Subject: Mobile robot for machine tending, about 60 a year

Hello,

We integrate machine-tending systems for metalworking shops. Our customers have rows of lathes and mills that each need a robot for only a few minutes an hour. We want a six-axis collaborative arm on a self-driving, laser-guided vehicle that goes from machine to machine. We add the gripper and the job software for each site, and expect to take 60 a year.

The arm must handle 20 kg at its flange, out to 1,000 mm from its shoulder axis, to either side and to the rear. The vehicle carries 100 kg of parts on a flat deck that takes an 800 x 500 mm tray, no higher than 850 mm. While the arm works, the vehicle must neither tip nor shift. Nothing may be fixed to the floor, and floors are uneven by up to 5 mm under the vehicle.

The machines leave us a strip 750 mm wide, which holds while the arm is working too. Length is limited to 1,500 mm by the turning places, and empty mass to 350 kg by a goods lift. It should travel at 1.2 m/s and run 6 hours between charges at an average draw of 600 W. Our 48 V charging points have two floor contacts, 44 mm apart and standing 21 mm high.

Our grippers fit ISO 9409-1-50-4-M6 and draw 2.5 A at 24 V. They must keep that supply when someone presses a stop button, or they drop the part.

People walk close by on every side. The vehicle has to notice them all round, and a stop button must be in reach from each corner. Inside the machines the arm meets coolant mist and drips.

Regards,
Application engineering

---

**What the arm does to the vehicle**

The hard part of this job is an arm that reaches 1,000 mm from a vehicle that has to fit a 750 mm strip. I start with the arm's moment, because it sizes both the joints and the stance.

I make the upper arm 528 mm and the forearm 478 mm between axes, with 144 mm more to the last wrist axis. That gives 1,150 mm from the shoulder. There, 20 kg asks 20 × 9.81 × 1.15 = 226 N m, and I estimate 233 N m for the links, so 459 N m in all. A stop on the brakes is worse. I estimate that a brake stop of the shoulder from full speed leans on the vehicle with 1,060 N m for a quarter of a second, and that one of the base twists it with 410 N m.

**Standing still without holding on**

Could the vehicle simply stand on its wheels? Each wheel brake holds 1.3 N m × 16 = 20.8 N m, or 260 N at an 80 mm radius. On a track of 560 mm the pair resists 260 × 0.56 = 146 N m of twist. Even at the full width allowed, a track near 680 mm gives only 177 N m. The brakes would slip, and the vehicle would turn under the arm. Outriggers that fold out would leave the strip.

So I put four electric jacks inside the skirts, 578 mm apart across the vehicle. Each runs down until it bears, and then all four lift 2 mm. The floor is 26 mm below the drawn-in feet and the stroke is 36 mm, so a 5 mm hollow needs 26 + 5 + 2 = 33 mm. Together they lift 4 × 1,500 = 6,000 N, against 438 kg × 9.81 = 4,300 N fully loaded.

To the side, the vehicle's own weight rights it with 318 × 9.81 × 0.289 = 900 N m, before the load's weight helps. The arm at rest leans with about 470 N m. The full-speed brake stop would lift a foot. A stance of about 680 mm would cure that, but it would use up the whole strip. I keep the narrow body, and over a flank with more than 10 kg the joint's processors hold the shoulder to 60°/s downward.

**Grip on an uneven floor**

The arm makes the rear heavy, so the drive wheels go there, 240 mm behind the middle. Sprung drive wheels would have only the grip that their springs are set for. Instead each drive wheel shares an unsprung rocker with the rear castor of its side. The pivot is 100 mm from the wheel and 170 mm from the castor's swivel, so the wheel takes 170/270 = 63% of the rocker's load. The castor's 35 mm trail moves that between 57% and 67%. The rocker swings ±3°, which is 14 mm between wheel and castor.

Pulling away at 0.5 m/s² takes 219 N, and rolling about 86 N at 2%. Two wheels at 18 N m give 36/0.08 = 450 N.

**Frame and covers**

The frame is S235: an 8 mm base plate and mostly 40 x 40 x 2 tube, welded in a jig. The rails stand on 64 mm feet so that they bridge the drive wheels. The navigation scanner needs an open slot across the nose, so the front posts stop below it, and the two deck beams reach 325 mm forward of their last cross tube. They are 80 x 40 x 3. With all 100 kg at that distance each sees 159 N m, or about 13 MPa where a screw hole weakens the top wall.

The arm stands on a 25 mm steel plate welded across those beams, with a machined 25 mm aluminium plate bolted on top, because welding leaves no true seat. The 1,060 N m becomes a couple across the beams' 240 mm spacing. Shared by the two cross tubes beneath, it bends each with 156 N m, or 45 MPa.

At 60 a year, moulds for large covers make no sense. The skins are 1.5 mm DC01, laser-cut, rolled and welded into a nose, a tail and a hood. Scanner guards, light pockets and joint caps have shapes that sheet can't take, so they are sintered in PA12.

**Six joints from one layout**

I use three joint sizes with one layout, each round a bought hollow strain wave reducer and a frameless motor.

- Base and shoulder: 7.2 N m × 120 × 0.65 = 562 N m from the motor. I rate the joint at 480 against the 459 asked; the reducer bears 586 on average.
- Elbow: 3.9 × 100 × 0.65 = 253 N m, against about 200 asked. The reducer bears 281.
- Wrists: 1.25 × 80 × 0.7 = 70 N m. The flange is at most 191 mm from the first wrist axis, so 20 kg there asks 37 N m. The rest is for the wrist's own weight and the gripper's length.

The brakes hold 720, 320 and 104 N m at the outputs, each below its reducer's peak of 802, 433 and 178.

I could bore every seat straight into the housing, but then motor, bearing and encoders would have to be built up deep inside a casting. Instead a turned 6061 cartridge centres on the reducer and carries them all. The core is built and checked on the bench, then slides in from the output side. The housings are sand-cast A356: they are hollow tees, the patterns are affordable at this volume, and only seats and seams are milled.

The links are drawn 6061 tube, 114 x 4 and 82 x 4, welded to turned ends whose spigots are finished after welding. The shoulder reducer's 802 N m peak puts 22 MPa in the upper tube. Every seam is a fitted spigot with radial screws and a key pin, under a rubber band. The band also reaches over the running gap at the turning seams. Foam gaskets seal the caps.

**Power through the arm**

Leads run from board to board through the hollow joints, with slack in the links. In the last joint a slip ring takes over, so nothing twists there. The gripper's supply branches off ahead of the contactors, on a 5 A fuse that it shares with the joints' brakes and processors, so a stop button leaves it live. The tool module gives 3 A at 24 V.

The battery holds 48 × 100 = 4,800 Wh. Its charging shoes hang 13 mm above the floor with 16 mm of stroke, so a 21 mm contact pushes them up 8 mm. Where the floor is 5 mm out, the contact stands at 16 to 26 mm and pushes them up 3 to 13 mm. The skirts' edge at 26 mm would leave the higher one no room, so they are notched up to 32 mm in the middle, and the shoes' housing ends at the same height.

**Putting it together, and getting back in**

The chassis comes first, then castors, rockers and jacks, then controls and battery. Nose, tail, hood and deck follow. The arm goes on from the foot outward, and the side panels last. Later the battery slides out through the front door, every joint's plugs are reached with its cap off, and the jacks can be wound by hand behind the panels.

**Check against the brief**

- 20 kg at 1,000 mm: met for a load centred up to about 100 mm beyond the flange. With its centre at 1,150 mm, only 21 N m of the shoulder's rating is left; at 1,000 mm it is at least 480 − 196 − 233 = 51 N m.
- 100 kg, tray and deck height: met. A 500 mm wide tray has about 900 mm of length for its 800, at 728 mm against 850.
- No tipping or shifting: met at rest by calculation to the sides, with 470 N m against 900. The rear is no worse if the centre of mass, with the arm over its foot, lies less than 565 − 289 = 276 mm behind the middle; weighing must show that. Brake stops over a flank depend on the speed limit, and even then I estimate a tilt of 0.05°. That is a miss: the shoulder's brake must grip more gently, leaning with under 900 N m yet holding well over 459, and so stop later. In proportion, that caps its hold at 720 × 900/1,060 = 611 N m; once the vehicle is weighed, tests must show that every brake keeps within so narrow a span. The base stop needs a friction of about 0.42 under the soles. Both to be tested, the soles also on a floor wet with coolant. If they slip there, the base needs a lower speed or a gentler brake.
- 5 mm unevenness: met in nominal sizes only. Where the wheels also stand tilted, a rear foot has about 7 mm to make up, which leaves 1 mm of jack stroke. The tolerances of frame, feet and tyres must still be added up; if they take more, the jacks need a longer stroke. On its wheels the vehicle can still rock, since the front castors are bolted straight to the chassis. Driving with a full deck must show whether they need a shared rocker.
- Width: met, 668 mm over the scanner guards. The low side scanners will make it about 668 + 2 × 22 = 712 mm, which leaves 19 mm a side to steer in; to be tested. Length: met, 1,330 mm of 1,500 over the reset button, as long as it travels with the elbow above the vehicle. With the upper arm leaning back, the elbow stands out behind. As drawn, that makes 1,572 mm, so the controller blocks the wheels until the elbow is back.
- Mass: about 318 kg when I add up the groups, against 350 kg. The low side scanners come on top, so it counts as met only once the first vehicle is weighed.
- Speed: met. Wheels of 80 mm radius at 1,075°/s give 1.5 m/s, against 1.2.
- 6 hours at 600 W: met. A new battery gives 4,800/600 = 8 h, and one aged to 80% still holds 48 × 100 × 0.8 = 3,840 Wh, or 6.4 h. Six hours then use 3,600/3,840 = 94% of its charge. With 80 Ah it would be down to 5.1 h by then. The 100 Ah cost about 10 kg more, but no room: fifteen cells of about 37 x 130 x 200 mm stand in two rows on 296 x 260 mm, inside a case of 340 x 300 x 235 mm that passes the front door.
- Charging points: met, also where the floor round them is 5 mm out. The contacts then stand at 16 to 26 mm, and the shoes reach from 13 to 29 mm. With 8 mm of stroke from 16 mm up, they would lose the lower ones. The skirts and the shoes' housing clear the higher ones by 6 mm.
- Flange and gripper supply: met, with four M6 on a 50 mm circle, and 3 A against the 2.5 A drawn.
- Noticing people all round: partly missed. The end scanners sweep at 87 mm and the side ones at 673 mm, so someone standing is covered, but someone crouched close to a flank can be missed. Each flank needs a second scanner, as low as those at the ends. Wheels and jacks leave no room for a groove there, so it must stand 22 mm further out than the upper one; field tests must settle its place. Arm and wheels stop when a scanner sees someone; how far the arm still travels must be measured before it can be called collaborative.
- Stop buttons: met, one near each corner, sunk into the hood's band at nose and tail, 630 mm up. On the flanks the side scanners' groove leaves room only lower down, at 490 mm, and ISO 13850 recommends at least 600 mm. With the base turned a quarter, the upper arm's tube can come down close behind the tail, about 3 mm from the right rear cup. There it would cover the button and could trap a hand, so the controller keeps the upper arm 100 mm away from both rear buttons; to be tested.
- Coolant mist and drips: missed at the turning seams, where the band is only a lip over the gap. Each seam needs a rubbing seal there. Its shape, and a drag that the joints can bear, must be worked out; then the arm is to be tested in mist.

**Not yet fit to work beside people**

The model that follows doesn't have the gentler shoulder brake, the low side scanners or the rubbing seals yet. All three hold up its release; only dry trials, away from people, can start before.

design.py (build123d, millimetres) builds the pieces and their assembly, and ends with product, the parts list, where each made piece names the folder of its shop programs. Its other words: bodies: what moves as one, the first standing still; joins: how the copies of a body hold; joints: a tree, each at 0 in the pose drawn; stops: copies that meet at the end of a range; couples: gears, screws, belts and cables; rolls: how it runs on the floor; cables: drawn only; order: each copy with the way it comes from, and how far; show: about six seconds of the product at work; along: threaded on before the wire is fixed; carries: the load of its use; yearly: how many are made in a year; spec: the ratings, loads, sizes and flows of such a product; drives: what moves each axis; tools: tool points with their payload. Part 1 of 5:

FILE: design.py
"""Mobile manipulator: a six-axis 20 kg collaborative arm on a laser-guided vehicle with a 100 kg deck."""
import math
from functools import cache
from types import SimpleNamespace as Sizes

from build123d import *


def tan(angle):
    return math.tan(math.radians(angle))


def polar(r, angle, z=0):
    return (r * math.cos(math.radians(angle)), r * math.sin(math.radians(angle)), z)


def circle_of(d, n, z=0, start=0):
    """n places on a bolt circle."""
    return [polar(d / 2, start + 360 * k / n, z) for k in range(n)]


def both_sides(points):
    return [(side * x, y) for x, y in points for side in (1, -1)]


# ---------------------------------------------------------------- sizes: body of the vehicle
HALF, NOSE = 315, 660  # half width and half length
BOW, BOW_ANGLE, CORNER = 1000, 17, 20  # radius and half angle of the curved ends
SKIN, PLATE = 1.5, 3  # covers; tray and brackets. All sheet is bent at an inside radius of one thickness
INSIDE = HALF - SKIN
SKIRT, SILL_TOP, BAND_TOP = 26, 135, 712
PANEL_END, SEAM = 520, 0.5
PANEL_SCREW_Y, PANEL_SCREW_Z, SILL_SCREW_Z = 501, 533, 121
LOW_GROOVE, LOW_WALL = (70, 108), ((72, 610), (INSIDE, 591))  # heights of the scanner groove; ends of its back wall
NOTCH_W, NOTCH_TOP = 84, 181
SLOT, SLOT_END = (545, 596), -299
LINER = ((215, SLOT_END), (30, -562))  # corners of the V behind the navigation scanner
CHEEK_X, SLOT_SCREWS = 287, both_sides([(58, -550), (205, -378)])  # the seam in the slot's rear wall; the bright screws on its floor
GROOVE, GROOVE_X, GROOVE_END, BAND_END = (648, 686), 292, 612, 583
GROOVE_Z = sum(GROOVE) / 2
STAY_YS, GUARD_SCREW_Y = (-505, -295, 295, 505), 85
SIDE_WINDOW_W, SIDE_WINDOW_TOP = 82, 692
GUARD_R, GUARD_W, GUARD_Z, GUARD_SLIT = 40, 70, 604, (618, 632)  # the guard's round stands out through the band; its slit shows the scanner's lights
DOOR_W, DOOR_H, DOOR_Z, DOOR_GAP = 480, 295, 368.5, 3
GRILLE, GRILLE_OPENING, GRILLE_Z = 78, 88, 388
LOCK_X, LOCK_HOLE = 196, 22.3
LIGHT_X, LIGHT_Y, LIGHT_Z, LIGHT_W, LIGHT_H = 174, -608, 160, 184, 26
STOP_X, STOP_Z, BUTTON_Z = 180, 630, 490  # stop buttons in the hood's band; isolator, reset and brake release in the rear shell
CUP_BORE, CUP_DEPTH, CUP_WALL, CUP_SAG = 56, 24, 2, 0.46  # a cup's flat rim lies that far behind the crown of the curved band
BUTTON_HOLE = 22.5  # IEC 60947-5-1
COVER_TOP = BAND_TOP + SKIN
DECK_T, DECK_GAP, DECK_END = 6, 8, 272
DECK_TOP = COVER_TOP + DECK_GAP + DECK_T
PEDESTAL_W, PEDESTAL_L, PEDESTAL_R, PEDESTAL_T, PEDESTAL_Y = 290, 350, 40, 25, 450
ANTENNAS, LAMP_AT = ((222, 564), (281, 570)), (-300, -460)
KEYPAD_AT, KEYPAD = (245, 375), (90, 170)
LIDAR_Y, LOW_SCANNER_Y = -605, 625
SIDE_SCANNER_X, SIDE_SCANNER_TOP = GROOVE_X + 2, 689  # its head stands in the groove, and sweeps 180 degrees along the whole flank

# ---------------------------------------------------------------- sizes: outside of the arm
ARM_Y, FOOT_Z = 490, BAND_TOP + 2 * PEDESTAL_T
FOOT_D, FOOT_RIM, FOOT_CONE, FOOT_H, FOOT_PCD = 268, 20, 256, 68, 232
POCKET_R, POCKET_FLARE = 15, 45  # of the V round each of the foot's bolts
UPPER_ARM, FOREARM, TOOL_REACH = 528, 478, 125
UPPER_TUBE, FORE_TUBE, TUBE_WALL = 114, 82, 4
SHOULDER_LEAN, FOREARM_LEAN = 41, 51.5
COLLAR, BAND_T, SEAM_W = 13, 2, 14  # every seam is a collar under a rubber band, and a running gap
CAP_WALL, CAP_SCREW_ANGLES, LIP, LIP_DEPTH = 3, (90, 180, 270), 2, 12
GASKET_T, GASKET = 2, 1.4  # closed-cell foam, as cut and as squeezed
# Joint housings: z runs from the mouth to the cap, and the neck points to +x.
LARGE = Sizes(r=94, wall=6, neck_z=98, neck_x=106, parting=157, slant=20, top=185, top_slant=6, cap_edge=33, spigot=168, seam_m=5, seam_n=18)
MEDIUM = Sizes(r=76, wall=6, neck_z=101, neck_x=86, parting=152, slant=20, top=183, top_slant=4, cap_edge=16, spigot=132, seam_m=5, seam_n=16)
SMALL = Sizes(r=59, wall=5, neck_z=62, neck_x=68, parting=107, slant=20, top=155, top_slant=6, cap_edge=30, spigot=102, seam_m=4, seam_n=16)
KNUCKLE = Sizes(r=MEDIUM.r, wall=6, neck_z=113, neck_x=86, parting=160, slant=16, top=182, top_slant=12, cap_edge=16, blend=9)  # root of the forearm
SHOULDER_FLARE, ELBOW_FLARE, FORE_FLARE = 30, 40, 26
TOOL_D = 116
TOOL_SPIGOT, TOOL_SPIGOT_H, TOOL_RECESS, TOOL_RECESS_H, TOOL_PCD = 63, 6.5, 31.5, 6.2, 50  # ISO 9409-1-50-4-M6
TOOL_FITTING_Z, TOOL_BUTTON_ANGLES, TOOL_SOCKET_ANGLE = -36, (275, 245), 210

TOOL_FACE = SMALL.neck_z - TOOL_REACH
FOOT_BOLTS = circle_of(FOOT_PCD, 4, start=45)
FOOT_DOWELS, PEDESTAL_DOWELS = circle_of(FOOT_PCD, 2), [(80, 150), (-80, -150)]  # the first of each pair enters a hole, and the second a slot
DOWEL_D, DOWEL_L, DOWEL_SEAT, DOWEL_SOCKET = 8, 24, 14, 12  # depths in the piece below and in the piece above
PIN_FLOAT = 2  # by which a locating slot is longer than wide
FOOT_BOLT_SEAT, PEDESTAL_BOLT_SEAT, PEDESTAL_HOLE = 11, 12, 140
PEDESTAL_BOLTS = both_sides([(PEDESTAL_W / 2 - 27, way * (PEDESTAL_L / 2 - 27)) for way in (1, -1)])
LINK_PLUG, LINK_TAPER = 12, 8  # a link end's plug in its tube; where its bore stops narrowing
PLAY, RUNNING, BOND, TIGHT = 0.14, 0.04, 0.06, 0.02  # on the diameter of a cartridge, a spigot or plain bearing, a bonded seat and a pressed one
SEAM_SCREW_Z, KEY_Z, KEY_PIN, KEY_DEPTH, KEY_SLOT = COLLAR / 2 - SEAM_W, -7, (6, 12), 7, 9.5  # a pin in each spigot enters a slot in its collar
# Seams are fitted H7/g6: each socket and spigot is gauged, and finished with a corrected tool offset.
BAND_GRIP = 0.5  # by which a seam's band is stretched on its radius

# ---------------------------------------------------------------- sizes: inside of the joints
OUTPUT_PROUD, BACK_WALL, BEARING_W, BRAKE_H, ENCODER_H = 4, 10, 7, 17, 6
HUB_PLAY = 0.2  # across the motor shaft's flats, along which the brake's disc floats
BEARING_PROUD, BEARING_LIP, SHIM_T = 1, 3, 0.2  # the rear bearing's outer ring floats 0.5 each way on a wave washer
BEARING_PRESS = 0.012  # on the diameter of its seat on the motor shaft: the middle of m5
INPUT_THREAD, STEADY_W, DOWEL_ANGLE, CORE_PIN, CORE_PIN_DROP, TUBE_PRESS = 4.5, 4, 15, (4, 16), 6, 0.04
CARRIER_STEP, CARRIER_WEB, CARRIER_SCREW, CARRIER_THREAD = 1.5, 5, 30, 5
WEB_Z, CARRIER_SEAT = BRAKE_H + 1 + ENCODER_H, CARRIER_SCREW - CARRIER_THREAD - CARRIER_STEP  # above the cartridge's back
WEB_TOP, CARRIER_H = WEB_Z + CARRIER_WEB, WEB_Z + CARRIER_WEB + ENCODER_H
CARRIER_ANGLES, BOARD_ANGLES = (135, 175, 325), (116, 232, 354)  # uneven, so that each goes on one way only
BOARD_T, BOARD_GAP, BOARD_HOLE, GROMMET_RIM, PAD_T, PAD_ANGLE = 1.6, 3, 18, 1.5, 2.5, 48
PHASE_ANGLE, READER_ANGLE, READER_GAP = 60, 240, 0.4
ENCODER_PLUG_ANGLES = (218, 248)  # their leads come round the board's edge between two lugs of the cap
BUS_D, STANDING_D = 3, 2.2  # the bus cable; the three twisted cores of the standing supply beside it
SLIP_D, SLIP_L, SLIP_STUB, SLIP_STUB_L = 12.5, 17, 5, 6  # capsule slip ring in the last joint's cable tube
READER, READER_EAR, READER_SCREWS, READER_PEGS, READER_LEAD = (12, 27), 3, (10, -10), (4.5, -4.5), 11.5
LARGE.gear = Sizes(size=40, ratio=120, average=586, peak=802, d=170, flange=14, pcd=158, n=12, m=6, body=140, depth=40, out_z=30, bore=46, shaft=55,
                   out_d=118, out_pcd=88, in_d=64, in_end=48, in_pcd=55, in_m=4, grams=(5240, 1540, 660))
MEDIUM.gear = Sizes(size=32, ratio=100, average=281, peak=433, d=142, flange=11, pcd=132, n=12, m=5, body=115, depth=32.5, out_z=25, bore=36, shaft=44,
                    out_d=97, out_pcd=72, in_d=54, in_end=39.5, in_pcd=45, in_m=4, grams=(2900, 850, 360))
SMALL.gear = Sizes(size=25, ratio=80, average=113, peak=178, d=110, flange=9, pcd=102, n=12, m=4, body=90, depth=27.5, out_z=21, bore=29, shaft=35,
                   out_d=76, out_pcd=57, in_d=42, in_end=33.5, in_pcd=35.5, in_m=3, grams=(1400, 420, 200))
LARGE.motor = Sizes(d=130, stack=30, ends=6.5, clear=2, gap_d=98, bore=82, torque=7.2, rpm=2400, lead_r=55, grams=(1380, 450))
MEDIUM.motor = Sizes(d=100, stack=25, ends=6, clear=2, gap_d=75, bore=62, torque=3.9, rpm=3000, lead_r=43.5, grams=(730, 240))
SMALL.motor = Sizes(d=70, stack=18, ends=4.5, clear=7, gap_d=50, bore=40, torque=1.25, rpm=3000, lead_r=29.5, grams=(260, 90))
# Each brake holds 1.5 times the load at full reach, and slips below its reducer's peak.
LARGE.brake, MEDIUM.brake, SMALL.brake = Sizes(d=84, pcd=76, nm=6, grams=480), Sizes(d=78, pcd=68, nm=3.2, grams=390), Sizes(d=52, pcd=44, nm=1.3, grams=170)
# Base, shoulder and elbow share rear bearings, encoders, their carrier and the board.
LARGE.tail = MEDIUM.tail = Sizes(name="large", journal=30, flats=28, bore=25, bearing=42, tube=24, tube_wall=3, steady=(20, 27), encoder=44, notch=24,
                                 carrier=108, pilot=87, window=56, well=54, post_pcd=98, board=112, plug_r=22, inlet=(-4, -34), drop=63.5, core=4, phase=4,
                                 washer=Sizes(d=41.6, bore=35, t=0.5, free=4, fitted=2, newtons=75, grams=1.6))
SMALL.tail = Sizes(name="small", journal=20, flats=19, bore=17, bearing=32, tube=16, tube_wall=2, steady=(15, 21), encoder=32, notch=16,
                   carrier=78, pilot=55, window=36, well=40, post_pcd=67, board=84, plug_r=15.5, inlet=(-2, -23), drop=47.9, core=3, phase=2.4,
                   washer=Sizes(d=31.6, bore=26.4, t=0.4, free=3, fitted=1.6, newtons=50, grams=0.7))
# Keyed sockets with their plugs in. Those that lie flat: from the pins to the mouth and to the plug's end. Upright ones have no mouth.
PLUGS = {"Power plug large": Sizes(sold="XT60PW socket and XT60 plug, 60 A", mouth=15.4, end=28.5, w=15.6, grip=15, h=8.4, pins=2, pitch=7.2, hole=2.7, grams=8),
         "Motor plug large": Sizes(sold="MR60PW socket and MR60 plug, 60 A", mouth=16.4, end=28.5, w=21.5, grip=21, h=8.4, pins=3, pitch=6.5, hole=2.7, grams=11),
         "Power plug small": Sizes(sold="XT30PW socket and XT30 plug, 30 A", mouth=13.2, end=23, w=13.4, grip=10.2, h=5.2, pins=2, pitch=5, hole=1.9, grams=3),
         "Motor plug small": Sizes(sold="MR30PW socket and MR30 plug, 30 A", mouth=13.2, end=23, w=15.4, grip=12.5, h=5.2, pins=3, pitch=3.5, hole=1.9, grams=4),
         "Bus plug": Sizes(sold="JST ZE side-entry socket and latching plug, 10 ways of 2 A", mouth=5.5, end=9.5, w=19.7, grip=16.5, h=5.8, pitch=1.5, grams=1.6),
         "Encoder plug": Sizes(sold="JST GH top-entry socket and latching plug, 5 ways", mouth=0, w=9.5, grip=7.5, t=4, h=7.3, grams=0.4),
         "Two-way plug": Sizes(sold="JST GH top-entry socket and latching plug, 2 ways", mouth=0, w=5.8, grip=3.8, t=4, h=7.3, grams=0.2),
         "Brake plug": Sizes(sold="JST GH top-entry socket and latching plug, 3 ways", mouth=0, w=7, grip=5, t=4, h=7.3, grams=0.3),
         "Tool bus plug": Sizes(sold="Hirose DF11 keyed socket and plug, 2 x 4 ways of 2 A", mouth=0, w=10.4, grip=10, t=5, h=8, grams=0.7),
         "Tool lead plug": Sizes(sold="JST PA top-entry socket and latching plug, 4 ways of 3 A", mouth=0, w=10.4, grip=10, t=5, h=9, grams=0.6)}
LARGE.name, LARGE.cup_flange, LARGE.cup_wall, LARGE.gear_screw, LARGE.out_screw, LARGE.in_screw, LARGE.seam_screw = "40", 6, 3, 30, 20, 12, 20
MEDIUM.name, MEDIUM.cup_flange, MEDIUM.cup_wall, MEDIUM.gear_screw, MEDIUM.out_screw, MEDIUM.in_screw, MEDIUM.seam_screw = "32", 5, 3, 25, 20, 12, 20
SMALL.name, SMALL.cup_flange, SMALL.cup_wall, SMALL.gear_screw, SMALL.out_screw, SMALL.in_screw, SMALL.seam_screw = "25", 4, 2, 20, 16, 8, 16
for size in (LARGE, MEDIUM, SMALL):  # levels above the housing's mouth
    size.seat = size.gear.out_z - OUTPUT_PROUD
    size.ledge = size.seat + size.cup_flange
    size.web = size.in_screw + 0.5 - INPUT_THREAD  # of the motor shaft, under the heads of its screws
    size.stack_z = size.seat + size.gear.depth + size.motor.clear + size.motor.ends
    size.stack_end = size.stack_z + size.motor.stack
    size.bearing_z = size.stack_end + size.motor.ends + 2
    size.race_z = size.bearing_z - BEARING_PROUD
    size.shim_z = size.race_z + BEARING_W + size.tail.washer.fitted
    size.back = size.bearing_z + BACK_WALL
    size.plate_z = size.back + WEB_Z
    size.tube_end = size.back + CARRIER_H
    size.board_z = size.tube_end + BOARD_GAP
    size.out_thread = size.out_screw + OUTPUT_PROUD - SEAM_W + 1
TUBE_START = 2 - SEAM_W

# ---------------------------------------------------------------- sizes: chassis and running gear
FLOOR_T, FLOOR_TOP, FLOOR_HALF = 8, LOW_GROOVE[1], (311, 585)
FLOOR_Z = FLOOR_TOP - FLOOR_T
BOX, BOX_WALL, BEAM_H, BEAM_WALL, BEAM_X, BEAM_Y = 40, 2, 80, 3, 120, (-600, 610)
RIVET_NUT = {4: Sizes(hole=6, head=9, proud=1, depth=10, thread=4.5, neck=4.7, grams=1.4),
             6: Sizes(hole=9, head=13, proud=1.5, depth=14, thread=6.5, neck=7.2, grams=4.3)}
WIDE = {4: 5.5, 8: 10}  # holes that meet the welded chassis
CHASSIS_HALF = INSIDE - RIVET_NUT[4].proud
RAIL_LIFT, CORNER_FOOT, FOOT_FACE = 64, 20, HALF - PLATE - RIVET_NUT[4].proud  # the rails bridge the drive wheels
RAIL_X, RAIL_TOP, RAIL_END = CHASSIS_HALF - BOX / 2, FLOOR_TOP + RAIL_LIFT + BOX, PANEL_SCREW_Y + BOX / 2
POST_TOP, FRONT_POST_TOP = BAND_TOP - BEAM_H - BOX, SLOT[0] - SKIN - RIVET_NUT[4].proud
RIB_Z = POST_TOP - RIVET_NUT[4].proud - SKIN
HOOK_Y, HOOK_W, HOOK_LIP, HOOK_PLAY, PANEL_TILT = 410, 30, 8, 1.5, 0.8  # a panel leans out, and lifts off its lips under the scanner guard
STIFFENER, STIFFENER_Y, STIFFENER_Z = 20, (-245, 315), 565
POST_YS = (-275, 345, PANEL_SCREW_Y)
RAIL_FOOT_YS = (*POST_YS[:2], 125)
DECK_SCREW_YS = (-540, -290, -40, 210)
SHELF_END, SHELF_SCREWS, RIB_SCREW_X = 562, both_sides([(130, -572)]), 250
SEAL_W, SEAL_GRIP = 5, 0.8  # of the foam round the pedestal
VENT_W, VENT_H, VENT_ZS, ISOLATOR_X = 240, 6, range(250, 371, 20), 190
WHEEL_D, WHEEL_W, WHEEL_X, WHEEL_WEB = 160, 50, 280, 10
AXLE_Y, AXLE_Z = 240, WHEEL_D / 2
CASTOR_X, CASTOR_Y, CASTOR_D, CASTOR_W, CASTOR_TRACK, CASTOR_TRAIL = 230, 510, 80, 18, 30, 35
CASTOR_SIZE, CASTOR_PLATE, CASTOR_BOLTS = (92, 64), 4, both_sides([(37, 22.5), (37, -22.5)])
# Each swing arm is an unsprung rocker: it lays 63% of its load on the drive wheel and the rest on the rear castor, however the floor lies.
SWING_X, SWING_T, SWING_ANGLE, PIVOT_Y, PIVOT_Z = CASTOR_X, 20, 3, 340, 58
SWING_AXLE, SWING_HEAD, SWING_NOSE, TAIL_H = (AXLE_Y - PIVOT_Y, AXLE_Z - PIVOT_Z), 52, 176, 26
CASTOR_INSET, CASTOR_PAD_T = 30, 10  # the rear castors stand inboard of their rockers, and swivel clear of the jacks
PAD_SCREWS, TAIL_Z = [(CASTOR_INSET, 9), (CASTOR_INSET, -9)], FLOOR_Z + CASTOR_PAD_T
PIVOT_D, PIVOT_PIN, BUSH_D, BUSH_L, BUSH_FLANGE = 16, 100, 22, 20, 3
PIN_FLAT_X, PIN_FLAT_W, PIN_FLAT = 43, 8, 1  # for a set screw in each cheek
BARREL_D, BARREL_L, BARREL_FLANGE_D, BARREL_FLANGE, BARREL_SCREWS = 32, 66, 56, 8, circle_of(45, 4, start=45)
PIVOT_X, PIVOT_GAP, CHEEK = SWING_X + (BARREL_L - SWING_T) / 2, BARREL_L + 2 * BUSH_FLANGE + 0.4, 18
PIVOT_HALF, CHEEK_Y, BRIDGE_END, BRIDGE_T = PIVOT_GAP / 2 + CHEEK, (-16, 20), 60, 10
PIVOT_BOLTS, PIVOT_LOCKS = both_sides([(45, 32), (45, 51)]), [Pos(*p) * Rot(-90, 0, 0) for p in both_sides([(PIN_FLAT_X, CHEEK_Y[1])])]
# The arm works with the vehicle on four electric jacks under the rails; drawn in, their feet are flush with the skirts.
JACK_X, JACK_YS, JACK_STROKE, JACK_TOP = 289, (-420, 565), 36, RAIL_TOP - BOX - FLOOR_T
JACK_HEAD, JACK_MOTOR, JACK_TUBE, JACK_RAM, JACK_COLLAR, JACK_FOOT, JACK_GUIDE = 44, (40, 72), 36, 24, (30, 20), (40, 14), 16
JACK_SCREWS, JACK_NOTCH = both_sides([(17.5, 17.5), (17.5, -17.5)]), JACK_HEAD / 2 + 2
GEARBOX_D, GEARBOX_FLANGE, GEARBOX_PCD, HUB_D, HUB_PCD, HUB_Z = 70, 6, 84, 50, 38, 36
TRAY_Y, TRAY_ENDS, TRAY_HALF, TRAY_H, TRAY_FOOT = -425, (-187, 158), 216, 112, 36
TRAY_LEG, TRAY_LIP = -130, 34  # ahead of its legs the tray reaches over the lights to the door
TRAY_SCREWS = both_sides([(236, -110), (236, 110)])
RUNNER_X, RUNNER_W, RUNNER_ENDS, RUNNER_T = 179, 38, (-210, 148), 6  # they stand above the rivet nuts, and run out to the door's sill
RUNNER_SCREWS, BATTERY_SCREWS = ([(side * RUNNER_X, y) for y in ys for side in (1, -1)] for ys in ((-172, -20, 135), (-110, 110)))
BATTERY, BATTERY_EAR, BATTERY_Z = (340, 300, 235), 28, FLOOR_TOP + TRAY_H + RUNNER_T
FENCE_H, FENCE_PLAY, FENCE_FLARE = 20, 0.3, 8
CONTROL_Y, CONTROL_ENDS, CONTROL_HALF, CONTROL_T = 140, (-200, 176), 308, 6
CONTROL_TOP, CONTROL_SCREWS = RAIL_TOP + RIVET_NUT[4].proud + CONTROL_T, both_sides([(RAIL_X, -155), (RAIL_X, 155)])
GATE_W, GATE_TOP = 120, 32  # the skirts' notch and the shoes' housing clear a floor contact that stands 5 too high
CHARGER_Y, CHARGER_SCREWS, CHARGER_H = -330, both_sides([(50, 0)]), FLOOR_Z - GATE_TOP
SHOE_X, SHOE, SHOE_Z, SHOE_STROKE = 22, (20, 80, 27), 13, 16  # the floor contacts stand 21 high, give or take 5: 3 to 13 into the shoes' stroke
SCANNER, SCANNER_CHAMFER, SCANNER_HEAD, SCANNER_H, SCANNER_PLUG, SCANNER_SCREWS = 60, 9, 39, 80, 16, both_sides([(18, 62)])
LOW_SCANNER_Z, TILT_SCREW_ZS = LOW_GROOVE[0] + 1, (50, 74)
LIDAR_SCREWS = both_sides([(22, 0)])
HINGE_X, HINGE_INSET, HINGE_LEAF, DOOR_SWING = -226, 8, 20, 128
DOOR_STOP, DOOR_STOP_PITCH = 26, 200
FAN, FAN_T, FAN_PITCH, FAN_FRAME_T = 80, 25, 71.5, 14
# Bought electrical units: length, width, height, place on their plate, and the thread of their two screws.
UNITS = {"Main fuse": Sizes(size=(80, 40, 40), at=[(-190, -160)], m=4),
         "Contactor": Sizes(size=(54, 54, 70), at=[(-60, -160), (40, -160)], m=4),
         "Control fuse": Sizes(size=(50, 26, 30), at=[(180, -82)], m=4),
         "Bus fuse": Sizes(size=(50, 26, 30), at=[(-190, -115)], m=4),
         "Converter": Sizes(size=(140, 90, 40), at=[(180, -145)], m=4),
         "Power distributor": Sizes(size=(120, 50, 45), at=[(-180, -65)], m=4),
         "Computer": Sizes(size=(160, 120, 60), at=[(0, -35)], m=4),
         "Safety controller": Sizes(size=(130, 100, 90), at=[(185, -15)], m=4),
         "Motion monitor": Sizes(size=(90, 36, 90), at=[(185, 57)], m=4),
         "Jack drive": Sizes(size=(120, 44, 36), at=[(0, 54)], m=4),
         "Radio switch": Sizes(size=(120, 70, 30), at=[(-180, 25)], m=4),
         "Inertial sensor": Sizes(size=(36, 36, 20), at=[(0, 115)], m=4),
         "Wheel drive": Sizes(size=(130, 80, 36), at=[(130, 120), (-130, 120)], m=4)}
FLOOR_UNITS = {"Arm controller": Sizes(size=(320, 140, 220), at=[(0, -140)], m=6),
               "Brake resistor": Sizes(size=(180, 36, 20), at=[(0, 520)], m=4)}
EAR, EAR_T = 8, 3  # from a unit's end to its screw; the thickness of its foot


# ---------------------------------------------------------------- shared features
UP = (Align.CENTER, Align.CENTER, Align.MIN)
DOWN = (Align.CENTER, Align.CENTER, Align.MAX)
CUT = Mode.SUBTRACT
FLIP = Rot(180, 0, 0)
PITCH = {3: 0.5, 4: 0.7, 5: 0.8, 6: 1, 8: 1.25, 10: 1.5, 12: 1.75}  # ISO 261
CLEAR = {3: 3.4, 4: 4.5, 5: 5.5, 6: 6.6, 8: 9, 10: 11, 12: 13.5}  # ISO 273


def radial(r, angle, z):
    """A place on a barrel, with its z pointing outward."""
    return Rot(0, 0, angle) * Pos(r, 0, z) * Rot(0, 90, 0)


def outline(corners):
    """A face through corners (x, y) or (x, y, radius)."""
    with BuildSketch(mode=Mode.PRIVATE) as sketch:
        Polygon(*[c[:2] for c in corners], align=None)
        for c in corners:
            if len(c) > 2:
                fillet(sketch.vertices().sort_by_distance((c[0], c[1], 0))[0], c[2])
    face = sketch.face()
    return face if face.normal_at().Z > 0 else -face


def turned(corners):
    """A half section (radius, z) revolved about z."""
    with BuildPart(mode=Mode.PRIVATE) as part:
        revolve(Plane.XZ * outline(corners), Axis.Z)
    return part.part


def ring(outer, bore, z0, z1):
    return turned([(bore / 2, z0), (outer / 2, z0), (outer / 2, z1), (bore / 2, z1)])


def brick(x, y, z, r=0):
    """A block between limits, with its upright edges rounded."""
    with BuildPart(mode=Mode.PRIVATE) as part:
        with Locations((sum(x) / 2, sum(y) / 2, sum(z) / 2)):
            Box(*(abs(b - a) for a, b in (x, y, z)))
        if r:
            fillet(part.edges().filter_by(Axis.Z), r)
    return part.part


def at_places(shape, places):
    return [(p if isinstance(p, Location) else Pos(*p)) * shape for p in places]


def bores(places, d, depth):
    """Plain holes, down from each place."""
    return at_places(ring(d, 0, -depth, 0), places)


def tapped(places, m, depth):
    """Blind tapped holes: the thread, then the tap drill three pitches deeper and its point."""
    core, floor = (m - PITCH[m]) / 2, -depth - 3 * PITCH[m]
    return at_places(turned([(0, 0.5), (m / 2, 0.5), (m / 2, -depth), (core, -depth), (core, floor), (0, floor - core * tan(31))]), places)


def reamed(places, d, depth):
    """Blind H7 holes, drilled 2 deeper."""
    r, core = d / 2, d / 2 - 0.1
    return at_places(turned([(0, 0), (r, 0), (r, -depth), (core, -depth), (core, -depth - 2), (0, -depth - 2 - core * tan(31))]), places)


def jig_reamed(places, d, depth):
    """Blind H7 holes, reamed to the drill's point."""
    return at_places(turned([(0, 0), (d / 2, 0), (d / 2, -depth), (0, -depth - d / 2 * tan(31))]), places)


def pin_slot(at, d):
    """A slot that points at the origin: its flanks clock a piece on a pin, whose distance is left free."""
    with BuildSketch(mode=Mode.PRIVATE) as slot:
        with Locations(at[:2]):
            SlotCenterToCenter(PIN_FLOAT, d + TIGHT, rotation=math.degrees(math.atan2(at[1], at[0])))
    return slot.face()


def countersunk(places, m, depth):
    """Clearance holes for ISO 10642 heads."""
    head, hole = 1.12 * m, CLEAR[m] / 2
    return at_places(turned([(0, 0.3), (head + 0.3, 0.3), (hole, hole - head), (hole, -depth), (0, -depth)]), places)


def folded(path, t):
    """The section of a bent sheet: t thick to the left of a path of (x, y) or (x, y, inside radius)."""
    points = [Vector(p[0], p[1]) for p in path]
    ways = [(b - a).normalized() for a, b in zip(points, points[1:])]
    near, far = [], []
    for k, p in enumerate(points):
        a, b = ways[max(k - 1, 0)], ways[min(k, len(ways) - 1)]
        q = p + Vector(-a.Y - b.Y, a.X + b.X) * (t / (1 + a.dot(b)))
        r, left, bent = path[k][2] if len(path[k]) > 2 else t, a.cross(b).Z > 0, 0 < k < len(ways)
        near.append((p.X, p.Y, r + t * left)[:2 + bent])
        far.append((q.X, q.Y, r + t * (not left))[:2 + bent])
    return outline(near + far[::-1])


# ---------------------------------------------------------------- covers of the vehicle
def bow(inset=0, less=0):
    """The three rounded corners that give the front end its plan, from left to right."""
    apex = -NOSE + BOW - (BOW - inset) / math.cos(math.radians(BOW_ANGLE))
    x, y = HALF - inset, apex + (HALF - inset) * tan(BOW_ANGLE)
    return [(-x, y, CORNER - inset - less), (0, apex, BOW - inset - less), (x, y, CORNER - inset - less)]


def on_bow(x, z, inset=0):
    """A place on the curved front, with its z pointing outward and its y up."""
    return Pos(0, BOW - NOSE, z) * Rot(0, 0, math.degrees(math.asin(x / BOW))) * Pos(0, inset - BOW, 0) * Rot(90, 0, 0)


def through_bow(x, z, w, h, r):
    """A rounded window, square to the curved front all round."""
    half_angle = math.degrees(math.asin(w / 2 / BOW))
    with BuildPart(mode=Mode.PRIVATE) as window:
        with BuildSketch(Plane.XZ):
            Polygon(*[(side * (BOW + out) * tan(half_angle), out) for side, out in ((-1, -45), (1, -45), (1, 5), (-1, 5))], align=None)
        extrude(amount=h / 2, both=True)
        fillet(window.edges().filter_by(lambda e: abs(e.tangent_at(0).Z) > 0.5), r)
    return on_bow(x, z) * window.part


def wrap(z0, z1, end):
    """The rolled sheet round one end, back to y = -end."""
    with BuildPart(mode=Mode.PRIVATE) as sheet:
        extrude(Pos(0, 0, z0) * folded([(-HALF, -end), *bow(less=SKIN), (HALF, -end)], SKIN), z1 - z0)
    return sheet.part


def end_plate(end, inset=SKIN):
    return outline([(inset - HALF, end), *bow(inset), (HALF - inset, end)])


def end_shell(top):
    """Front or rear shell, with the scanner's groove and notch."""
    with BuildPart(mode=Mode.PRIVATE) as shell:
        add(wrap(LOW_GROOVE[0], top, PANEL_END + SEAM))
        add(brick((-NOSE, NOSE), (-NOSE - 1, -LOW_WALL[1][1]), LOW_GROOVE), mode=CUT)
        add(through_bow(0, (NOTCH_TOP + LOW_GROOVE[0] + 10) / 2, NOTCH_W, NOTCH_TOP - LOW_GROOVE[0] - 10, 6), mode=CUT)
    return shell.part


def make_front_shell():
    with BuildPart() as shell:
        add(end_shell(SLOT[0]))
        add(through_bow(0, DOOR_Z, DOOR_W + 2 * DOOR_GAP, DOOR_H + 2 * DOOR_GAP, 8), mode=CUT)
        add([through_bow(x, LIGHT_Z, LIGHT_W, LIGHT_H, 6) for x in (LIGHT_X, -LIGHT_X)], mode=CUT)
    return shell.part


def make_rear_shell():
    with BuildPart() as shell:
        add(end_shell(SLOT[1]))
        add([through_bow(0, z, VENT_W, VENT_H, 2) for z in VENT_ZS], mode=CUT)  # air outlet
        add(bores([on_bow(x, BUTTON_Z) for x in (ISOLATOR_X, 0, -ISOLATOR_X)], BUTTON_HOLE, 5), mode=CUT)  # main isolator, reset and brake release
    return shell.part


def make_skirt():
    with BuildPart() as skirt:
        add(wrap(SKIRT, LOW_GROOVE[0], PANEL_END + SEAM))
        add(brick((-GATE_W / 2, GATE_W / 2), (-NOSE - 1, 30 - NOSE), (SKIRT - 1, GATE_TOP)), mode=CUT)  # lets the floor contacts through
    return skirt.part


def make_door():
    with BuildPart() as door:
        add(wrap(SKIRT, SLOT[0], PANEL_END))
        add(through_bow(0, DOOR_Z, DOOR_W, DOOR_H, 5), mode=Mode.INTERSECT)
        add(through_bow(0, GRILLE_Z, GRILLE_OPENING, GRILLE_OPENING, 4), mode=CUT)
        add(bores([on_bow(LOCK_X, DOOR_Z)], LOCK_HOLE, 5), mode=CUT)
    return door.part


def make_band_end():
    with BuildPart() as band:
        add(wrap(SLOT[1], BAND_TOP, BAND_END))
        for side in (1, -1):  # the side grooves run out through the corners
            with Locations(on_bow(side * (GROOVE_X - 1), GROOVE_Z) * Pos(side * 40, 0, 0)):
                Box(80, GROOVE[1] - GROOVE[0], 120, mode=CUT)
        add(bores([on_bow(side * STOP_X, STOP_Z, -1) for side in (1, -1)], CUP_BORE, 5), mode=CUT)  # stop buttons
    return band.part


def make_band_side():
    section = [(HALF, SLOT[1]), (HALF, GROOVE[0]), (GROOVE_X, GROOVE[0]), (GROOVE_X, GROOVE[1]), (HALF, GROOVE[1]), (HALF, BAND_TOP)]
    tip = [(HALF + 1, BAND_END), (HALF - 4.5, BAND_END), (HALF - 4.5, GROOVE_END - 13), (GROOVE_X + 5, GROOVE_END), (GROOVE_X - 5, GROOVE_END)]
    with BuildPart() as band:
        extrude(Plane.XZ * folded(section, SKIN), NOSE, both=True)
        extrude(outline(tip + [(x, -y) for x, y in tip[::-1]]), COVER_TOP, mode=Mode.INTERSECT)
        window = (-SIDE_WINDOW_W / 2, SIDE_WINDOW_W / 2)
        add([brick((0, HALF - 6.5), window, (GROOVE[0] - SKIN, GROOVE_Z)), brick((0, HALF), window, (GROOVE_Z, SIDE_WINDOW_TOP))], mode=CUT)
        with BuildSketch(Plane.YZ):
            with Locations((0, GUARD_Z - SEAM)):
                RectangleRounded(GUARD_W + 2 * SEAM, GROOVE_Z - GUARD_Z, 1, align=(Align.CENTER, Align.MIN))
                Rectangle(SKIN, 2 * (GUARD_Z - SLOT[1]))  # a relief through the strip under the guard
            with Locations(*[(y, GROOVE_Z) for y in STAY_YS]):
                Circle(WIDE[4] / 2)
            with Locations(*both_sides([(GUARD_SCREW_Y, GROOVE_Z)])):
                Circle(CLEAR[4] / 2)
        extrude(amount=HALF + 1, mode=CUT)
    return band.part


def make_side_panel():
    """Flat: x runs along the vehicle and y up."""
    end, top = PANEL_END - SEAM, SLOT[1] - 2
    with BuildPart() as panel:
        extrude(outline([(-end, SILL_TOP, 1), (end, SILL_TOP, 1), (end, top, 2), (SLOT_END, top, 1), (SLOT_END, SLOT[0], 1), (-end, SLOT[0], 1)]), SKIN)
        add(bores([(x, PANEL_SCREW_Z, SKIN) for x in (PANEL_SCREW_Y, -PANEL_SCREW_Y)], WIDE[4], SKIN), mode=CUT)
    return panel.part


def make_panel_hook():
    """Reaches from the back of a side panel over the rail, whose top is at z = 0"""
    reach = RAIL_X - BOX / 2 - HOOK_PLAY - INSIDE
    with BuildPart() as hook:
        extrude(Plane.XZ * folded([(reach, -HOOK_LIP), (reach, SEAM), (0, SEAM), (0, 18)], SKIN), HOOK_W / 2, both=True)
    return hook.part


def make_panel_stiffener():
    """An angle along the top of a side panel, between the posts"""
    with BuildPart() as angle:
        section = folded([(0, -STIFFENER), (0, 0), (-STIFFENER, 0)], SKIN)
        extrude(Plane.XZ * section, (STIFFENER_Y[1] - STIFFENER_Y[0]) / 2, both=True)
    return angle.part


def make_door_stop():
    """An angle across the door's gap"""
    with BuildPart() as stop:
        extrude(Plane.YZ * folded([(DOOR_STOP, 0), (0, 0), (0, -DOOR_STOP)], PLATE), DOOR_STOP / 2, both=True)
    return stop.part


def make_sill():
    """A kick plate, twice as thick as the covers"""
    end = PANEL_END - SEAM
    with BuildPart() as sill:
        extrude(outline([(-end, SKIRT, 4), (end, SKIRT, 4), (end, SILL_TOP, 1), (-end, SILL_TOP, 1)]), PLATE)
        add(bores([(x, SILL_SCREW_Z, PLATE) for x in (PANEL_SCREW_Y, -PANEL_SCREW_Y)], WIDE[4], PLATE), mode=CUT)
    return sill.part


def make_slot_liner():
    half = [(CHEEK_X - SEAM, SLOT_END), *LINER]
    with BuildPart() as liner:
        extrude(folded([(-x, y) for x, y in half] + half[::-1], SKIN), SLOT[1] - SLOT[0])
    return liner.part


def make_slot_cheek():
    """Closes the slot's rear wall between the liner and the side."""
    with BuildPart() as cheek:
        Box(INSIDE - CHEEK_X - 2 * SEAM, SLOT[1] - SLOT[0], SKIN, align=UP)
    return cheek.part


def sheet_with_holes(face, t, holes):
    """A flat blank; holes are pairs of a diameter and its places (x, y)."""
    with BuildPart(mode=Mode.PRIVATE) as blank:
        with BuildSketch():
            add(face)
            for d, places in holes:
                with Locations(*[tuple(p[:2]) for p in places]):
                    Circle(d / 2, mode=CUT)
        extrude(amount=t)
    return blank.part


def make_upper_shelf():
    with BuildPart() as shelf:
        add(sheet_with_holes(end_plate(-SHELF_END), SKIN, [(10.5, SHELF_SCREWS)]))
        add(brick((-NOTCH_W / 2, NOTCH_W / 2), (-NOSE - 10, SCANNER / 2 - LOW_SCANNER_Y + 1), (0, SKIN), 3), mode=CUT)
        with BuildSketch():
            with Locations(*both_sides([(HALF, -JACK_YS[1])])):  # round the rear jacks
                RectangleRounded(2 * (HALF - JACK_X + JACK_NOTCH), JACK_HEAD - 2, 3)
        extrude(amount=SKIN, mode=CUT)
    return shelf.part


def make_lower_shelf():
    with BuildPart() as shelf:
        extrude(end_plate(4 - LOW_WALL[1][1]), SKIN)
    return shelf.part


WALL_LENGTH = math.dist(*LOW_WALL) - SEAM
WALL_ANGLE = math.degrees(math.atan2(LOW_WALL[0][1] - LOW_WALL[1][1], LOW_WALL[1][0] - LOW_WALL[0][0]))


def make_groove_wall():
    with BuildPart() as wall:
        Box(WALL_LENGTH, LOW_GROOVE[1] - LOW_GROOVE[0], SKIN, align=UP)
    return wall.part


def make_groove_back():
    """Closes the groove behind a scanner."""
    x, y = LOW_WALL[0]
    with BuildPart() as back:
        extrude(folded([(x - SKIN, -y), (x - SKIN, 21 - y), (SKIN - x, 21 - y), (SKIN - x, -y)], SKIN), LOW_GROOVE[1] - LOW_GROOVE[0])
    return back.part


def make_slot_floor():
    with BuildPart() as floor:
        holes = [(WIDE[4], both_sides([(RIB_SCREW_X, -PANEL_SCREW_Y)])), (CLEAR[4], [(x, LIDAR_Y) for x, _ in LIDAR_SCREWS]), (18, [(0, LIDAR_Y)]),
                 (CLEAR[5], SLOT_SCREWS)]
        add(sheet_with_holes(end_plate(SLOT_END + 3), SKIN, holes))
    return floor.part


def make_slot_ceiling():
    with BuildPart() as ceiling:  # with holes for the driver
        add(sheet_with_holes(end_plate(SLOT_END + 3, SKIN + SEAM), SKIN, [(14, both_sides([(RIB_SCREW_X, -PANEL_SCREW_Y)]) + SLOT_SCREWS)]))
    return ceiling.part


def make_rear_rib():
    inner, front, back = RAIL_X - BOX / 2 - 6, 12 - PANEL_SCREW_Y, -RAIL_END - 6
    with BuildPart() as rib:
        face = outline([(-inner, front, 3), (-inner, back, 3), (-INSIDE, back), *bow(SKIN), (INSIDE, back), (inner, back, 3), (inner, front, 3),
                        (inner - 40, front, 3), (inner - 100, -590, 20), (100 - inner, -590, 20), (40 - inner, front, 3)])
        add(sheet_with_holes(face, SKIN, [(RIVET_NUT[4].hole, both_sides([(RIB_SCREW_X, -PANEL_SCREW_Y)]))]))
    return rib.part


DECK_SCREWS = both_sides([(BEAM_X, y) for y in DECK_SCREW_YS])


def make_top_cover():
    with BuildPart() as cover:
        holes = [(RIVET_NUT[6].head + 2, DECK_SCREWS), (CLEAR[12], ANTENNAS), (CLEAR[12], [LAMP_AT, KEYPAD_AT])]
        add(sheet_with_holes(outline(bow() + [(-x, -y, r) for x, y, r in bow()]), SKIN, holes))
        with BuildSketch():
            with Locations((0, PEDESTAL_Y)):
                RectangleRounded(PEDESTAL_W + 2, PEDESTAL_L + 2, PEDESTAL_R + 1)
        extrude(amount=SKIN, mode=CUT)
    return cover.part


def make_pedestal_seal():
    """Lies on the top cover and hugs the pedestal, over the gap between them"""
    with BuildPart() as seal:
        with BuildSketch():
            RectangleRounded(PEDESTAL_W + 2 * SEAL_W, PEDESTAL_L + 2 * SEAL_W, PEDESTAL_R + SEAL_W)
            RectangleRounded(PEDESTAL_W - 2 * SEAL_GRIP, PEDESTAL_L - 2 * SEAL_GRIP, PEDESTAL_R - SEAL_GRIP, mode=CUT)
        extrude(amount=GASKET_T)
    return seal.part


def make_deck():
    with BuildPart() as deck:
        extrude(outline([(-HALF, DECK_END, 10), *bow(), (HALF, DECK_END, 10)]), DECK_T)
        add(countersunk([(*p, DECK_T) for p in DECK_SCREWS], 6, DECK_T), mode=CUT)
        add(bores([(*LAMP_AT, DECK_T)], 8, DECK_T), mode=CUT)  # M8
    return deck.part


def make_button_cup():
    inner, outer, floor = CUP_BORE / 2, CUP_BORE / 2 + CUP_WALL, -CUP_DEPTH - CUP_WALL
    with BuildPart() as cup:
        add(turned([(inner, 0), (outer, 0), (outer, floor + 0.5), (outer - 0.5, floor), (BUTTON_HOLE / 2, floor), (BUTTON_HOLE / 2, -CUP_DEPTH), (inner, -CUP_DEPTH)]))
    return cup.part


def make_scanner_bracket():
    rise = LOW_SCANNER_Z - FLOOR_TOP - SKIN
    with BuildPart() as bracket:
        extrude(Plane.YZ * folded([(0, NOTCH_TOP - FLOOR_TOP), (0, 0), (30, 0)], PLATE), LOW_WALL[0][0], both=True)
        add(brick((-8, 8), (0, PLATE), (rise + SCANNER_H, NOTCH_TOP)), mode=CUT)  # for the scanner's cable
        add(bores([Pos(x, 0, z + rise) * Rot(90, 0, 0) for x, z in SCANNER_SCREWS], CLEAR[4], PLATE), mode=CUT)
        add(bores([Pos(0, 0, z + rise) * Rot(90, 0, 0) for z in TILT_SCREW_ZS], 4, PLATE), mode=CUT)  # M4, to level the scan plane
    return bracket.part


GUARD_WALL, GUARD_EAR = 5, 9


def make_scanner_guard():
    """Holds a side scanner upright, and closes the window behind it. Its origin is the top of the scanner's head, and it looks toward -y."""
    half, ear_y, back = SCANNER / 2, SIDE_SCANNER_X - GROOVE_X + SKIN, SIDE_WINDOW_W / 2 + 2
    foot, rim, ear_z, top, *slit = (z - SIDE_SCANNER_TOP for z in (GUARD_Z, GROOVE[0], GROOVE_Z, SIDE_WINDOW_TOP, *GUARD_SLIT))
    pocket = [(half + SEAM, half), (half + SEAM, SCANNER_CHAMFER - half), (half - SCANNER_CHAMFER, -half - SEAM)]
    with BuildPart() as guard:
        add(ring(2 * GUARD_R, 0, foot, rim))
        add(brick((-GUARD_W / 2, GUARD_W / 2), (-GUARD_R - 1, half), (foot, rim)), mode=Mode.INTERSECT)
        add(brick((-half - GUARD_WALL, half + GUARD_WALL), (ear_y, half + GUARD_WALL), (foot, top)))
        add(brick((-back, back), (ear_y, ear_y + GUARD_EAR), (foot, top)))
        add(brick((-GUARD_SCREW_Y - 10, GUARD_SCREW_Y + 10), (ear_y, ear_y + GUARD_EAR), (ear_z - 12, ear_z + 12)))
        extrude(Pos(0, 0, -SCANNER_H) * outline(pocket + [(-x, y) for x, y in pocket[::-1]]), SCANNER_H + top, mode=CUT)
        add(brick((-10, 10), (-10, 25), (foot, -SCANNER_H), 5), mode=CUT)  # for the plug
        add(brick((-GUARD_R, GUARD_R), (-GUARD_R - 1, SIDE_SCANNER_X - HALF - SEAM), slit), mode=CUT)
        add(bores([Pos(x, half, -z) * Rot(90, 0, 0) for x, z in SCANNER_SCREWS], CLEAR[4], GUARD_WALL), mode=CUT)
        add(bores([Pos(x, ear_y, ear_z) * Rot(90, 0, 0) for x in (GUARD_SCREW_Y, -GUARD_SCREW_Y)], 5, GUARD_EAR), mode=CUT)  # M4 inserts
    return guard.part


LIGHT_T, LIGHT_LEAD_X = 8, 120


def make_light_pocket():
    """Stands on the back of the light bar, with z pointing to the front."""
    with BuildPart() as pocket:
        with BuildSketch(Plane.XY.offset(-3)):
            RectangleRounded(LIGHT_W + 12, LIGHT_H + 12, 12)
        extrude(amount=80)
        with Locations(Pos(-LIGHT_X, 0, NOSE - BOW + LIGHT_Y + LIGHT_T) * Rot(90, 0, 0)):
            Cylinder(BOW - SKIN, 2 * LIGHT_H, mode=Mode.INTERSECT)
        with BuildSketch():
            RectangleRounded(LIGHT_W, LIGHT_H, 6)
        extrude(amount=80, mode=CUT)
        add(bores([(LIGHT_LEAD_X - LIGHT_X, 0, 0)], 8, 3), mode=CUT)
    return pocket.part


FAN_SCREWS = both_sides([(FAN_PITCH / 2, FAN_PITCH / 2), (FAN_PITCH / 2, -FAN_PITCH / 2)])


def make_fan_frame():
    """Its face is flush with the door, with z pointing outward."""
    with BuildPart() as frame:
        with BuildSketch():
            RectangleRounded(GRILLE_OPENING + 22, GRILLE_OPENING + 22, 8)
        extrude(amount=-7)
        with Locations(Pos(0, 0, -BOW) * Rot(90, 0, 0)):
            Cylinder(BOW - SKIN, DOOR_H, mode=Mode.INTERSECT)
        with BuildSketch():
            RectangleRounded(GRILLE_OPENING - 1, GRILLE_OPENING - 1, 4)
        extrude(amount=-FAN_FRAME_T)
        with BuildSketch():
            RectangleRounded(GRILLE + 0.6, GRILLE + 0.6, 2)
        extrude(amount=-SKIN, mode=CUT)
        Hole(FAN / 2 - 3)
        add(bores([Pos(x, y, -FAN_FRAME_T) * FLIP for x, y in FAN_SCREWS], 2.8, 11), mode=CUT)
    return frame.part


def make_grille():
    with BuildPart() as grille:
        with BuildSketch() as blank:
            RectangleRounded(GRILLE, GRILLE, 2)
            for angle in range(0, 360, 90):  # a rim, four scallops and an eye
                for points in ([polar(34, angle + a) for a in (6, 45, 84)], [polar(28.5, angle - 27), polar(20, angle), polar(28.5, angle + 27)],
                               [polar(13, angle + a) for a in (16, 45, 74)]):
                    SlotArc(Edge.make_three_point_arc(*points), 3.5, mode=CUT)
        extrude(blank.sketch, SKIN)
    return grille.part

# ---------------------------------------------------------------- chassis and running gear
def box_tube(a, b, holes=(), d=RIVET_NUT[4].hole, h=BOX, wall=BOX_WALL):
    """Cold-formed tube along x from a to b, with holes (x, y) in its top wall."""
    with BuildPart(mode=Mode.PRIVATE) as tube:
        with BuildSketch(Plane.YZ.offset(a)):
            RectangleRounded(BOX, h, 2 * wall)
            RectangleRounded(BOX - 2 * wall, h - 2 * wall, wall, mode=CUT)
        extrude(amount=b - a)
        add(bores([(x, y, h / 2) for x, y in holes], d, wall), mode=CUT)
    return tube.part


def make_rail():
    return box_tube(-RAIL_END, JACK_YS[1] + JACK_NOTCH + 4, [(CONTROL_Y + y, 0) for x, y in CONTROL_SCREWS if x > 0])


def make_rail_foot():
    return box_tube(0, RAIL_LIFT, [(RAIL_LIFT / 2, 0)])  # the hole vents the weld


def make_corner_foot():
    return box_tube(0, RAIL_LIFT, [(SILL_SCREW_Z - FLOOR_TOP, 0)], h=CORNER_FOOT)


def make_jack_pad():
    with BuildPart() as pad:
        with BuildSketch():
            RectangleRounded(JACK_HEAD + 2, JACK_HEAD + 2, 3)
            with Locations(*JACK_SCREWS):
                Circle(2.5, mode=CUT)  # M5
        extrude(amount=FLOOR_T)
    return pad.part


def make_post():
    return box_tube(0, POST_TOP - RAIL_TOP, [(PANEL_SCREW_Z - RAIL_TOP, 0)])


def make_front_post():
    return box_tube(0, FRONT_POST_TOP - RAIL_TOP, [(PANEL_SCREW_Z - RAIL_TOP, 0)])


def make_cross_tube():
    places = both_sides([(RIB_SCREW_X, 0)])
    with BuildPart() as tube:
        add(box_tube(1 - CHASSIS_HALF, CHASSIS_HALF - 1, places, 12))  # screw and driver pass through the top
        add(bores([Pos(x, y, -BOX / 2) * FLIP for x, y in places], WIDE[4], BOX_WALL), mode=CUT)
    return tube.part


def make_front_tie():
    return box_tube(BOX - CHASSIS_HALF, CHASSIS_HALF - BOX, both_sides([(RIB_SCREW_X, 0)]))


def make_deck_beam():
    return box_tube(*BEAM_Y, [(y, 0) for y in DECK_SCREW_YS], RIVET_NUT[6].hole, BEAM_H, BEAM_WALL)


STAY_T, STAY_H, STAY_FOOT, STAY_HOLE = 4, 24, 34, 22


def make_band_stay():
    reach = GROOVE_X - SKIN - BEAM_X - BOX / 2
    with BuildPart() as stay:
        extrude(folded([(-reach, -STAY_HOLE), (0, -STAY_HOLE), (0, STAY_FOOT - STAY_HOLE)], STAY_T), STAY_H / 2, both=True)
        add(bores([Rot(0, 90, 0)], 4, STAY_T), mode=CUT)  # M4
    return stay.part


def unit_screws(u):
    return [(x + side * (u.size[0] / 2 + EAR), y) for x, y in u.at for side in (1, -1)]


def make_base_plate():
    x, y = FLOOR_HALF
    spine, hub, front, back = 42, WHEEL_X - WHEEL_W / 2 - 9, AXLE_Y - WHEEL_D / 2 - 5, PIVOT_Y + CHEEK_Y[0] - 1
    jack, (a, b), c = JACK_X - JACK_NOTCH, (JACK_YS[0] + way * JACK_NOTCH for way in (-1, 1)), JACK_YS[1] - JACK_NOTCH
    flank = [(x, -y, 10), (x, a, 4), (jack, a, 4), (jack, b, 4), (x, b, 4),  # round the front jack
             (x, front, 4), (hub, front, 4), (hub, AXLE_Y - 60, 4), (spine, AXLE_Y - 60, 10), (spine, AXLE_Y + 56, 10),
             (SWING_X - 20, AXLE_Y + 56, 4), (SWING_X - 20, back, 4), (x, back, 1),  # round the bay of a wheel and its motor
             (x, c, 4), (jack, c, 4), (jack, y, 4)]  # round the rear jack
    arm, pad_x, pad_y = SWING_T / 2 + 4, CASTOR_SIZE[0] / 2 + 4, CASTOR_SIZE[1] / 2 + 6
    outer, inner = ([(SWING_X + way * arm, PIVOT_Y + BRIDGE_END + 4, 4), (SWING_X + way * arm, CASTOR_Y - pad_y, 2),
                     *[(SWING_X - CASTOR_INSET + way * pad_x, CASTOR_Y + end * pad_y, 3) for end in (-1, 1)]] for way in (1, -1))
    holes = [(8, both_sides([(CASTOR_X + a, b - CASTOR_Y) for a, b in CASTOR_BOLTS] + [(PIVOT_X + a, PIVOT_Y + b) for a, b in PIVOT_BOLTS])),  # M8
             (WIDE[8], [(a, way * b) for a, b in SHELF_SCREWS for way in (1, -1)]),
             (6, [(a, TRAY_Y + b) for a, b in TRAY_SCREWS] + [(a, CHARGER_Y) for a, _ in CHARGER_SCREWS]),  # M6
             (30, [(0, CHARGER_Y)]), *[(u.m, unit_screws(u)) for u in FLOOR_UNITS.values()]]
    with BuildPart() as plate:
        add(sheet_with_holes(outline(flank + [(-a, b, r) for a, b, r in flank[::-1]]), FLOOR_T, holes))
        with BuildSketch():
            add([outline([(side * a, b, r) for a, b, r in outer + inner[::-1]]) for side in (1, -1)])  # for the rockers' tails
            for middle, w, length in ((-450, 300, 140), (-140, 270, 90), (40, 440, 160), (405, 250, 130)):  # lighten it
                with Locations((0, middle)):
                    RectangleRounded(w, length, 30)
        extrude(amount=FLOOR_T, mode=CUT)
    return plate.part


def make_battery_tray():
    half = [(TRAY_HALF + TRAY_FOOT, PLATE), (TRAY_HALF, PLATE), (TRAY_HALF, TRAY_H)]
    with BuildPart() as tray:
        extrude(Plane.XZ.offset(-TRAY_ENDS[1]) * folded(half + [(-x, z) for x, z in half[::-1]], PLATE), TRAY_ENDS[1] - TRAY_ENDS[0])
        add(brick((-HALF, HALF), (TRAY_ENDS[0], TRAY_LEG), (0, TRAY_H - TRAY_LIP)), mode=CUT)
        add(bores([(*p, PLATE) for p in TRAY_SCREWS], CLEAR[6], PLATE), mode=CUT)
        add(bores([(*p, TRAY_H) for p in BATTERY_SCREWS], RIVET_NUT[6].hole, PLATE), mode=CUT)
        add(bores([(*p, TRAY_H) for p in RUNNER_SCREWS], 4, PLATE), mode=CUT)  # M4
    return tray.part


def make_battery_fence():
    """Guides the battery by its ears, and stops it over its screw holes."""
    x, back, mouth = BATTERY[0] / 2 + BATTERY_EAR + FENCE_PLAY, BATTERY[1] / 2, TRAY_ENDS[0] + 2
    half = [(x + FENCE_FLARE, mouth), (x, mouth + 40), (x, back)]
    with BuildPart() as fence:
        extrude(folded([(-a, b) for a, b in half] + half[::-1], PLATE), FENCE_H)
    return fence.part


def runner_blank():
    with BuildPart(mode=Mode.PRIVATE) as blank:
        add(brick((-RUNNER_W / 2, RUNNER_W / 2), RUNNER_ENDS, (0, RUNNER_T), 4))
        add(bores([(0, y, RUNNER_T) for x, y in BATTERY_SCREWS if x > 0], RIVET_NUT[6].head + 1, RUNNER_T), mode=CUT)
    return blank.part


def make_battery_runner():
    with BuildPart() as runner:
        add(runner_blank())
        add(countersunk([(0, y, RUNNER_T) for x, y in RUNNER_SCREWS if x > 0], 4, RUNNER_T), mode=CUT)
    return runner.part


def make_control_plate():
    """Carries the electrical units, and spreads their heat."""
    with BuildPart() as plate:
        add(brick((-CONTROL_HALF, CONTROL_HALF), CONTROL_ENDS, (0, CONTROL_T), 8))
        add(bores([(*p, CONTROL_T) for p in CONTROL_SCREWS], WIDE[4], CONTROL_T), mode=CUT)
        for u in UNITS.values():
            add(bores([(*p, CONTROL_T) for p in unit_screws(u)], u.m, CONTROL_T), mode=CUT)
    return plate.part


def pedestal_blank():
    with BuildPart(mode=Mode.PRIVATE) as blank:
        with BuildSketch():
            RectangleRounded(PEDESTAL_W, PEDESTAL_L, PEDESTAL_R)
            with Locations((0, ARM_Y - PEDESTAL_Y)):
                Circle(PEDESTAL_HOLE / 2, mode=CUT)
        extrude(amount=PEDESTAL_T)
    return blank.part


def make_pedestal_plate():
    with BuildPart() as plate:
        add(pedestal_blank())
        add(bores([(*p, PEDESTAL_T) for p in PEDESTAL_BOLTS], 12, PEDESTAL_T), mode=CUT)  # M12
        add(jig_reamed([(*p, PEDESTAL_T) for p in PEDESTAL_DOWELS], DOWEL_D, DOWEL_SEAT), mode=CUT)
    return plate.part


def make_adapter_plate():
    shift = ARM_Y - PEDESTAL_Y
    with BuildPart() as plate:
        add(pedestal_blank())
        chamfer(plate.faces().sort_by(Axis.Z)[-1].edges(), 1)
        with Locations(*[(*p, PEDESTAL_T) for p in PEDESTAL_BOLTS]):
            CounterBoreHole(CLEAR[12] / 2, 10, PEDESTAL_T - PEDESTAL_BOLT_SEAT)
        add(bores([(x, y + shift, PEDESTAL_T) for x, y, _ in FOOT_BOLTS], 12, PEDESTAL_T), mode=CUT)  # M12
        add(reamed([(x, y + shift, PEDESTAL_T) for x, y, _ in FOOT_DOWELS], DOWEL_D, DOWEL_SEAT), mode=CUT)
        add(reamed([Pos(*PEDESTAL_DOWELS[0]) * FLIP], DOWEL_D, DOWEL_SOCKET), mode=CUT)
        extrude(pin_slot(PEDESTAL_DOWELS[1], DOWEL_D), DOWEL_SOCKET, mode=CUT)
    return plate.part


def swing_outline():
    """Seen along the pivot, which is the origin. Its nose stops under the base plate, and its back under the pivot block."""
    cos, floor, (y, z) = math.cos(math.radians(SWING_ANGLE)), FLOOR_Z - PIVOT_Z, SWING_AXLE
    nose, back = floor / cos - SWING_NOSE * tan(SWING_ANGLE), (floor - BRIDGE_T - BRIDGE_END * tan(SWING_ANGLE)) * cos
    pad, start, end = TAIL_Z - PIVOT_Z, *(CASTOR_Y - PIVOT_Y + way * CASTOR_SIZE[1] / 2 for way in (-1, 1))
    return outline([(-SWING_NOSE, nose), (-SWING_NOSE, nose - 16, 6), (y - 34, z - SWING_HEAD, 30), (BRIDGE_END + 6, z - SWING_HEAD, 20), (start - 7, pad, 10),
                    (end, pad), (end, pad + TAIL_H, 6), (start - 28, pad + TAIL_H, 15), (BRIDGE_END + 10, back, 10), (CHEEK_Y[0] - 12, back, 10),
                    (y + 38, z + SWING_HEAD, 30), (y - SWING_HEAD, z + SWING_HEAD, 28), (y - SWING_HEAD, nose, 10)])


def tail_holes():
    return [Pos(CASTOR_Y - PIVOT_Y + y, TAIL_Z - PIVOT_Z + TAIL_H, SWING_T / 2) * Rot(-90, 0, 0) for _, y in PAD_SCREWS]


GEARBOX_SCREWS = [(SWING_AXLE[0] + x, SWING_AXLE[1] + y) for x, y, _ in circle_of(GEARBOX_PCD, 6)]
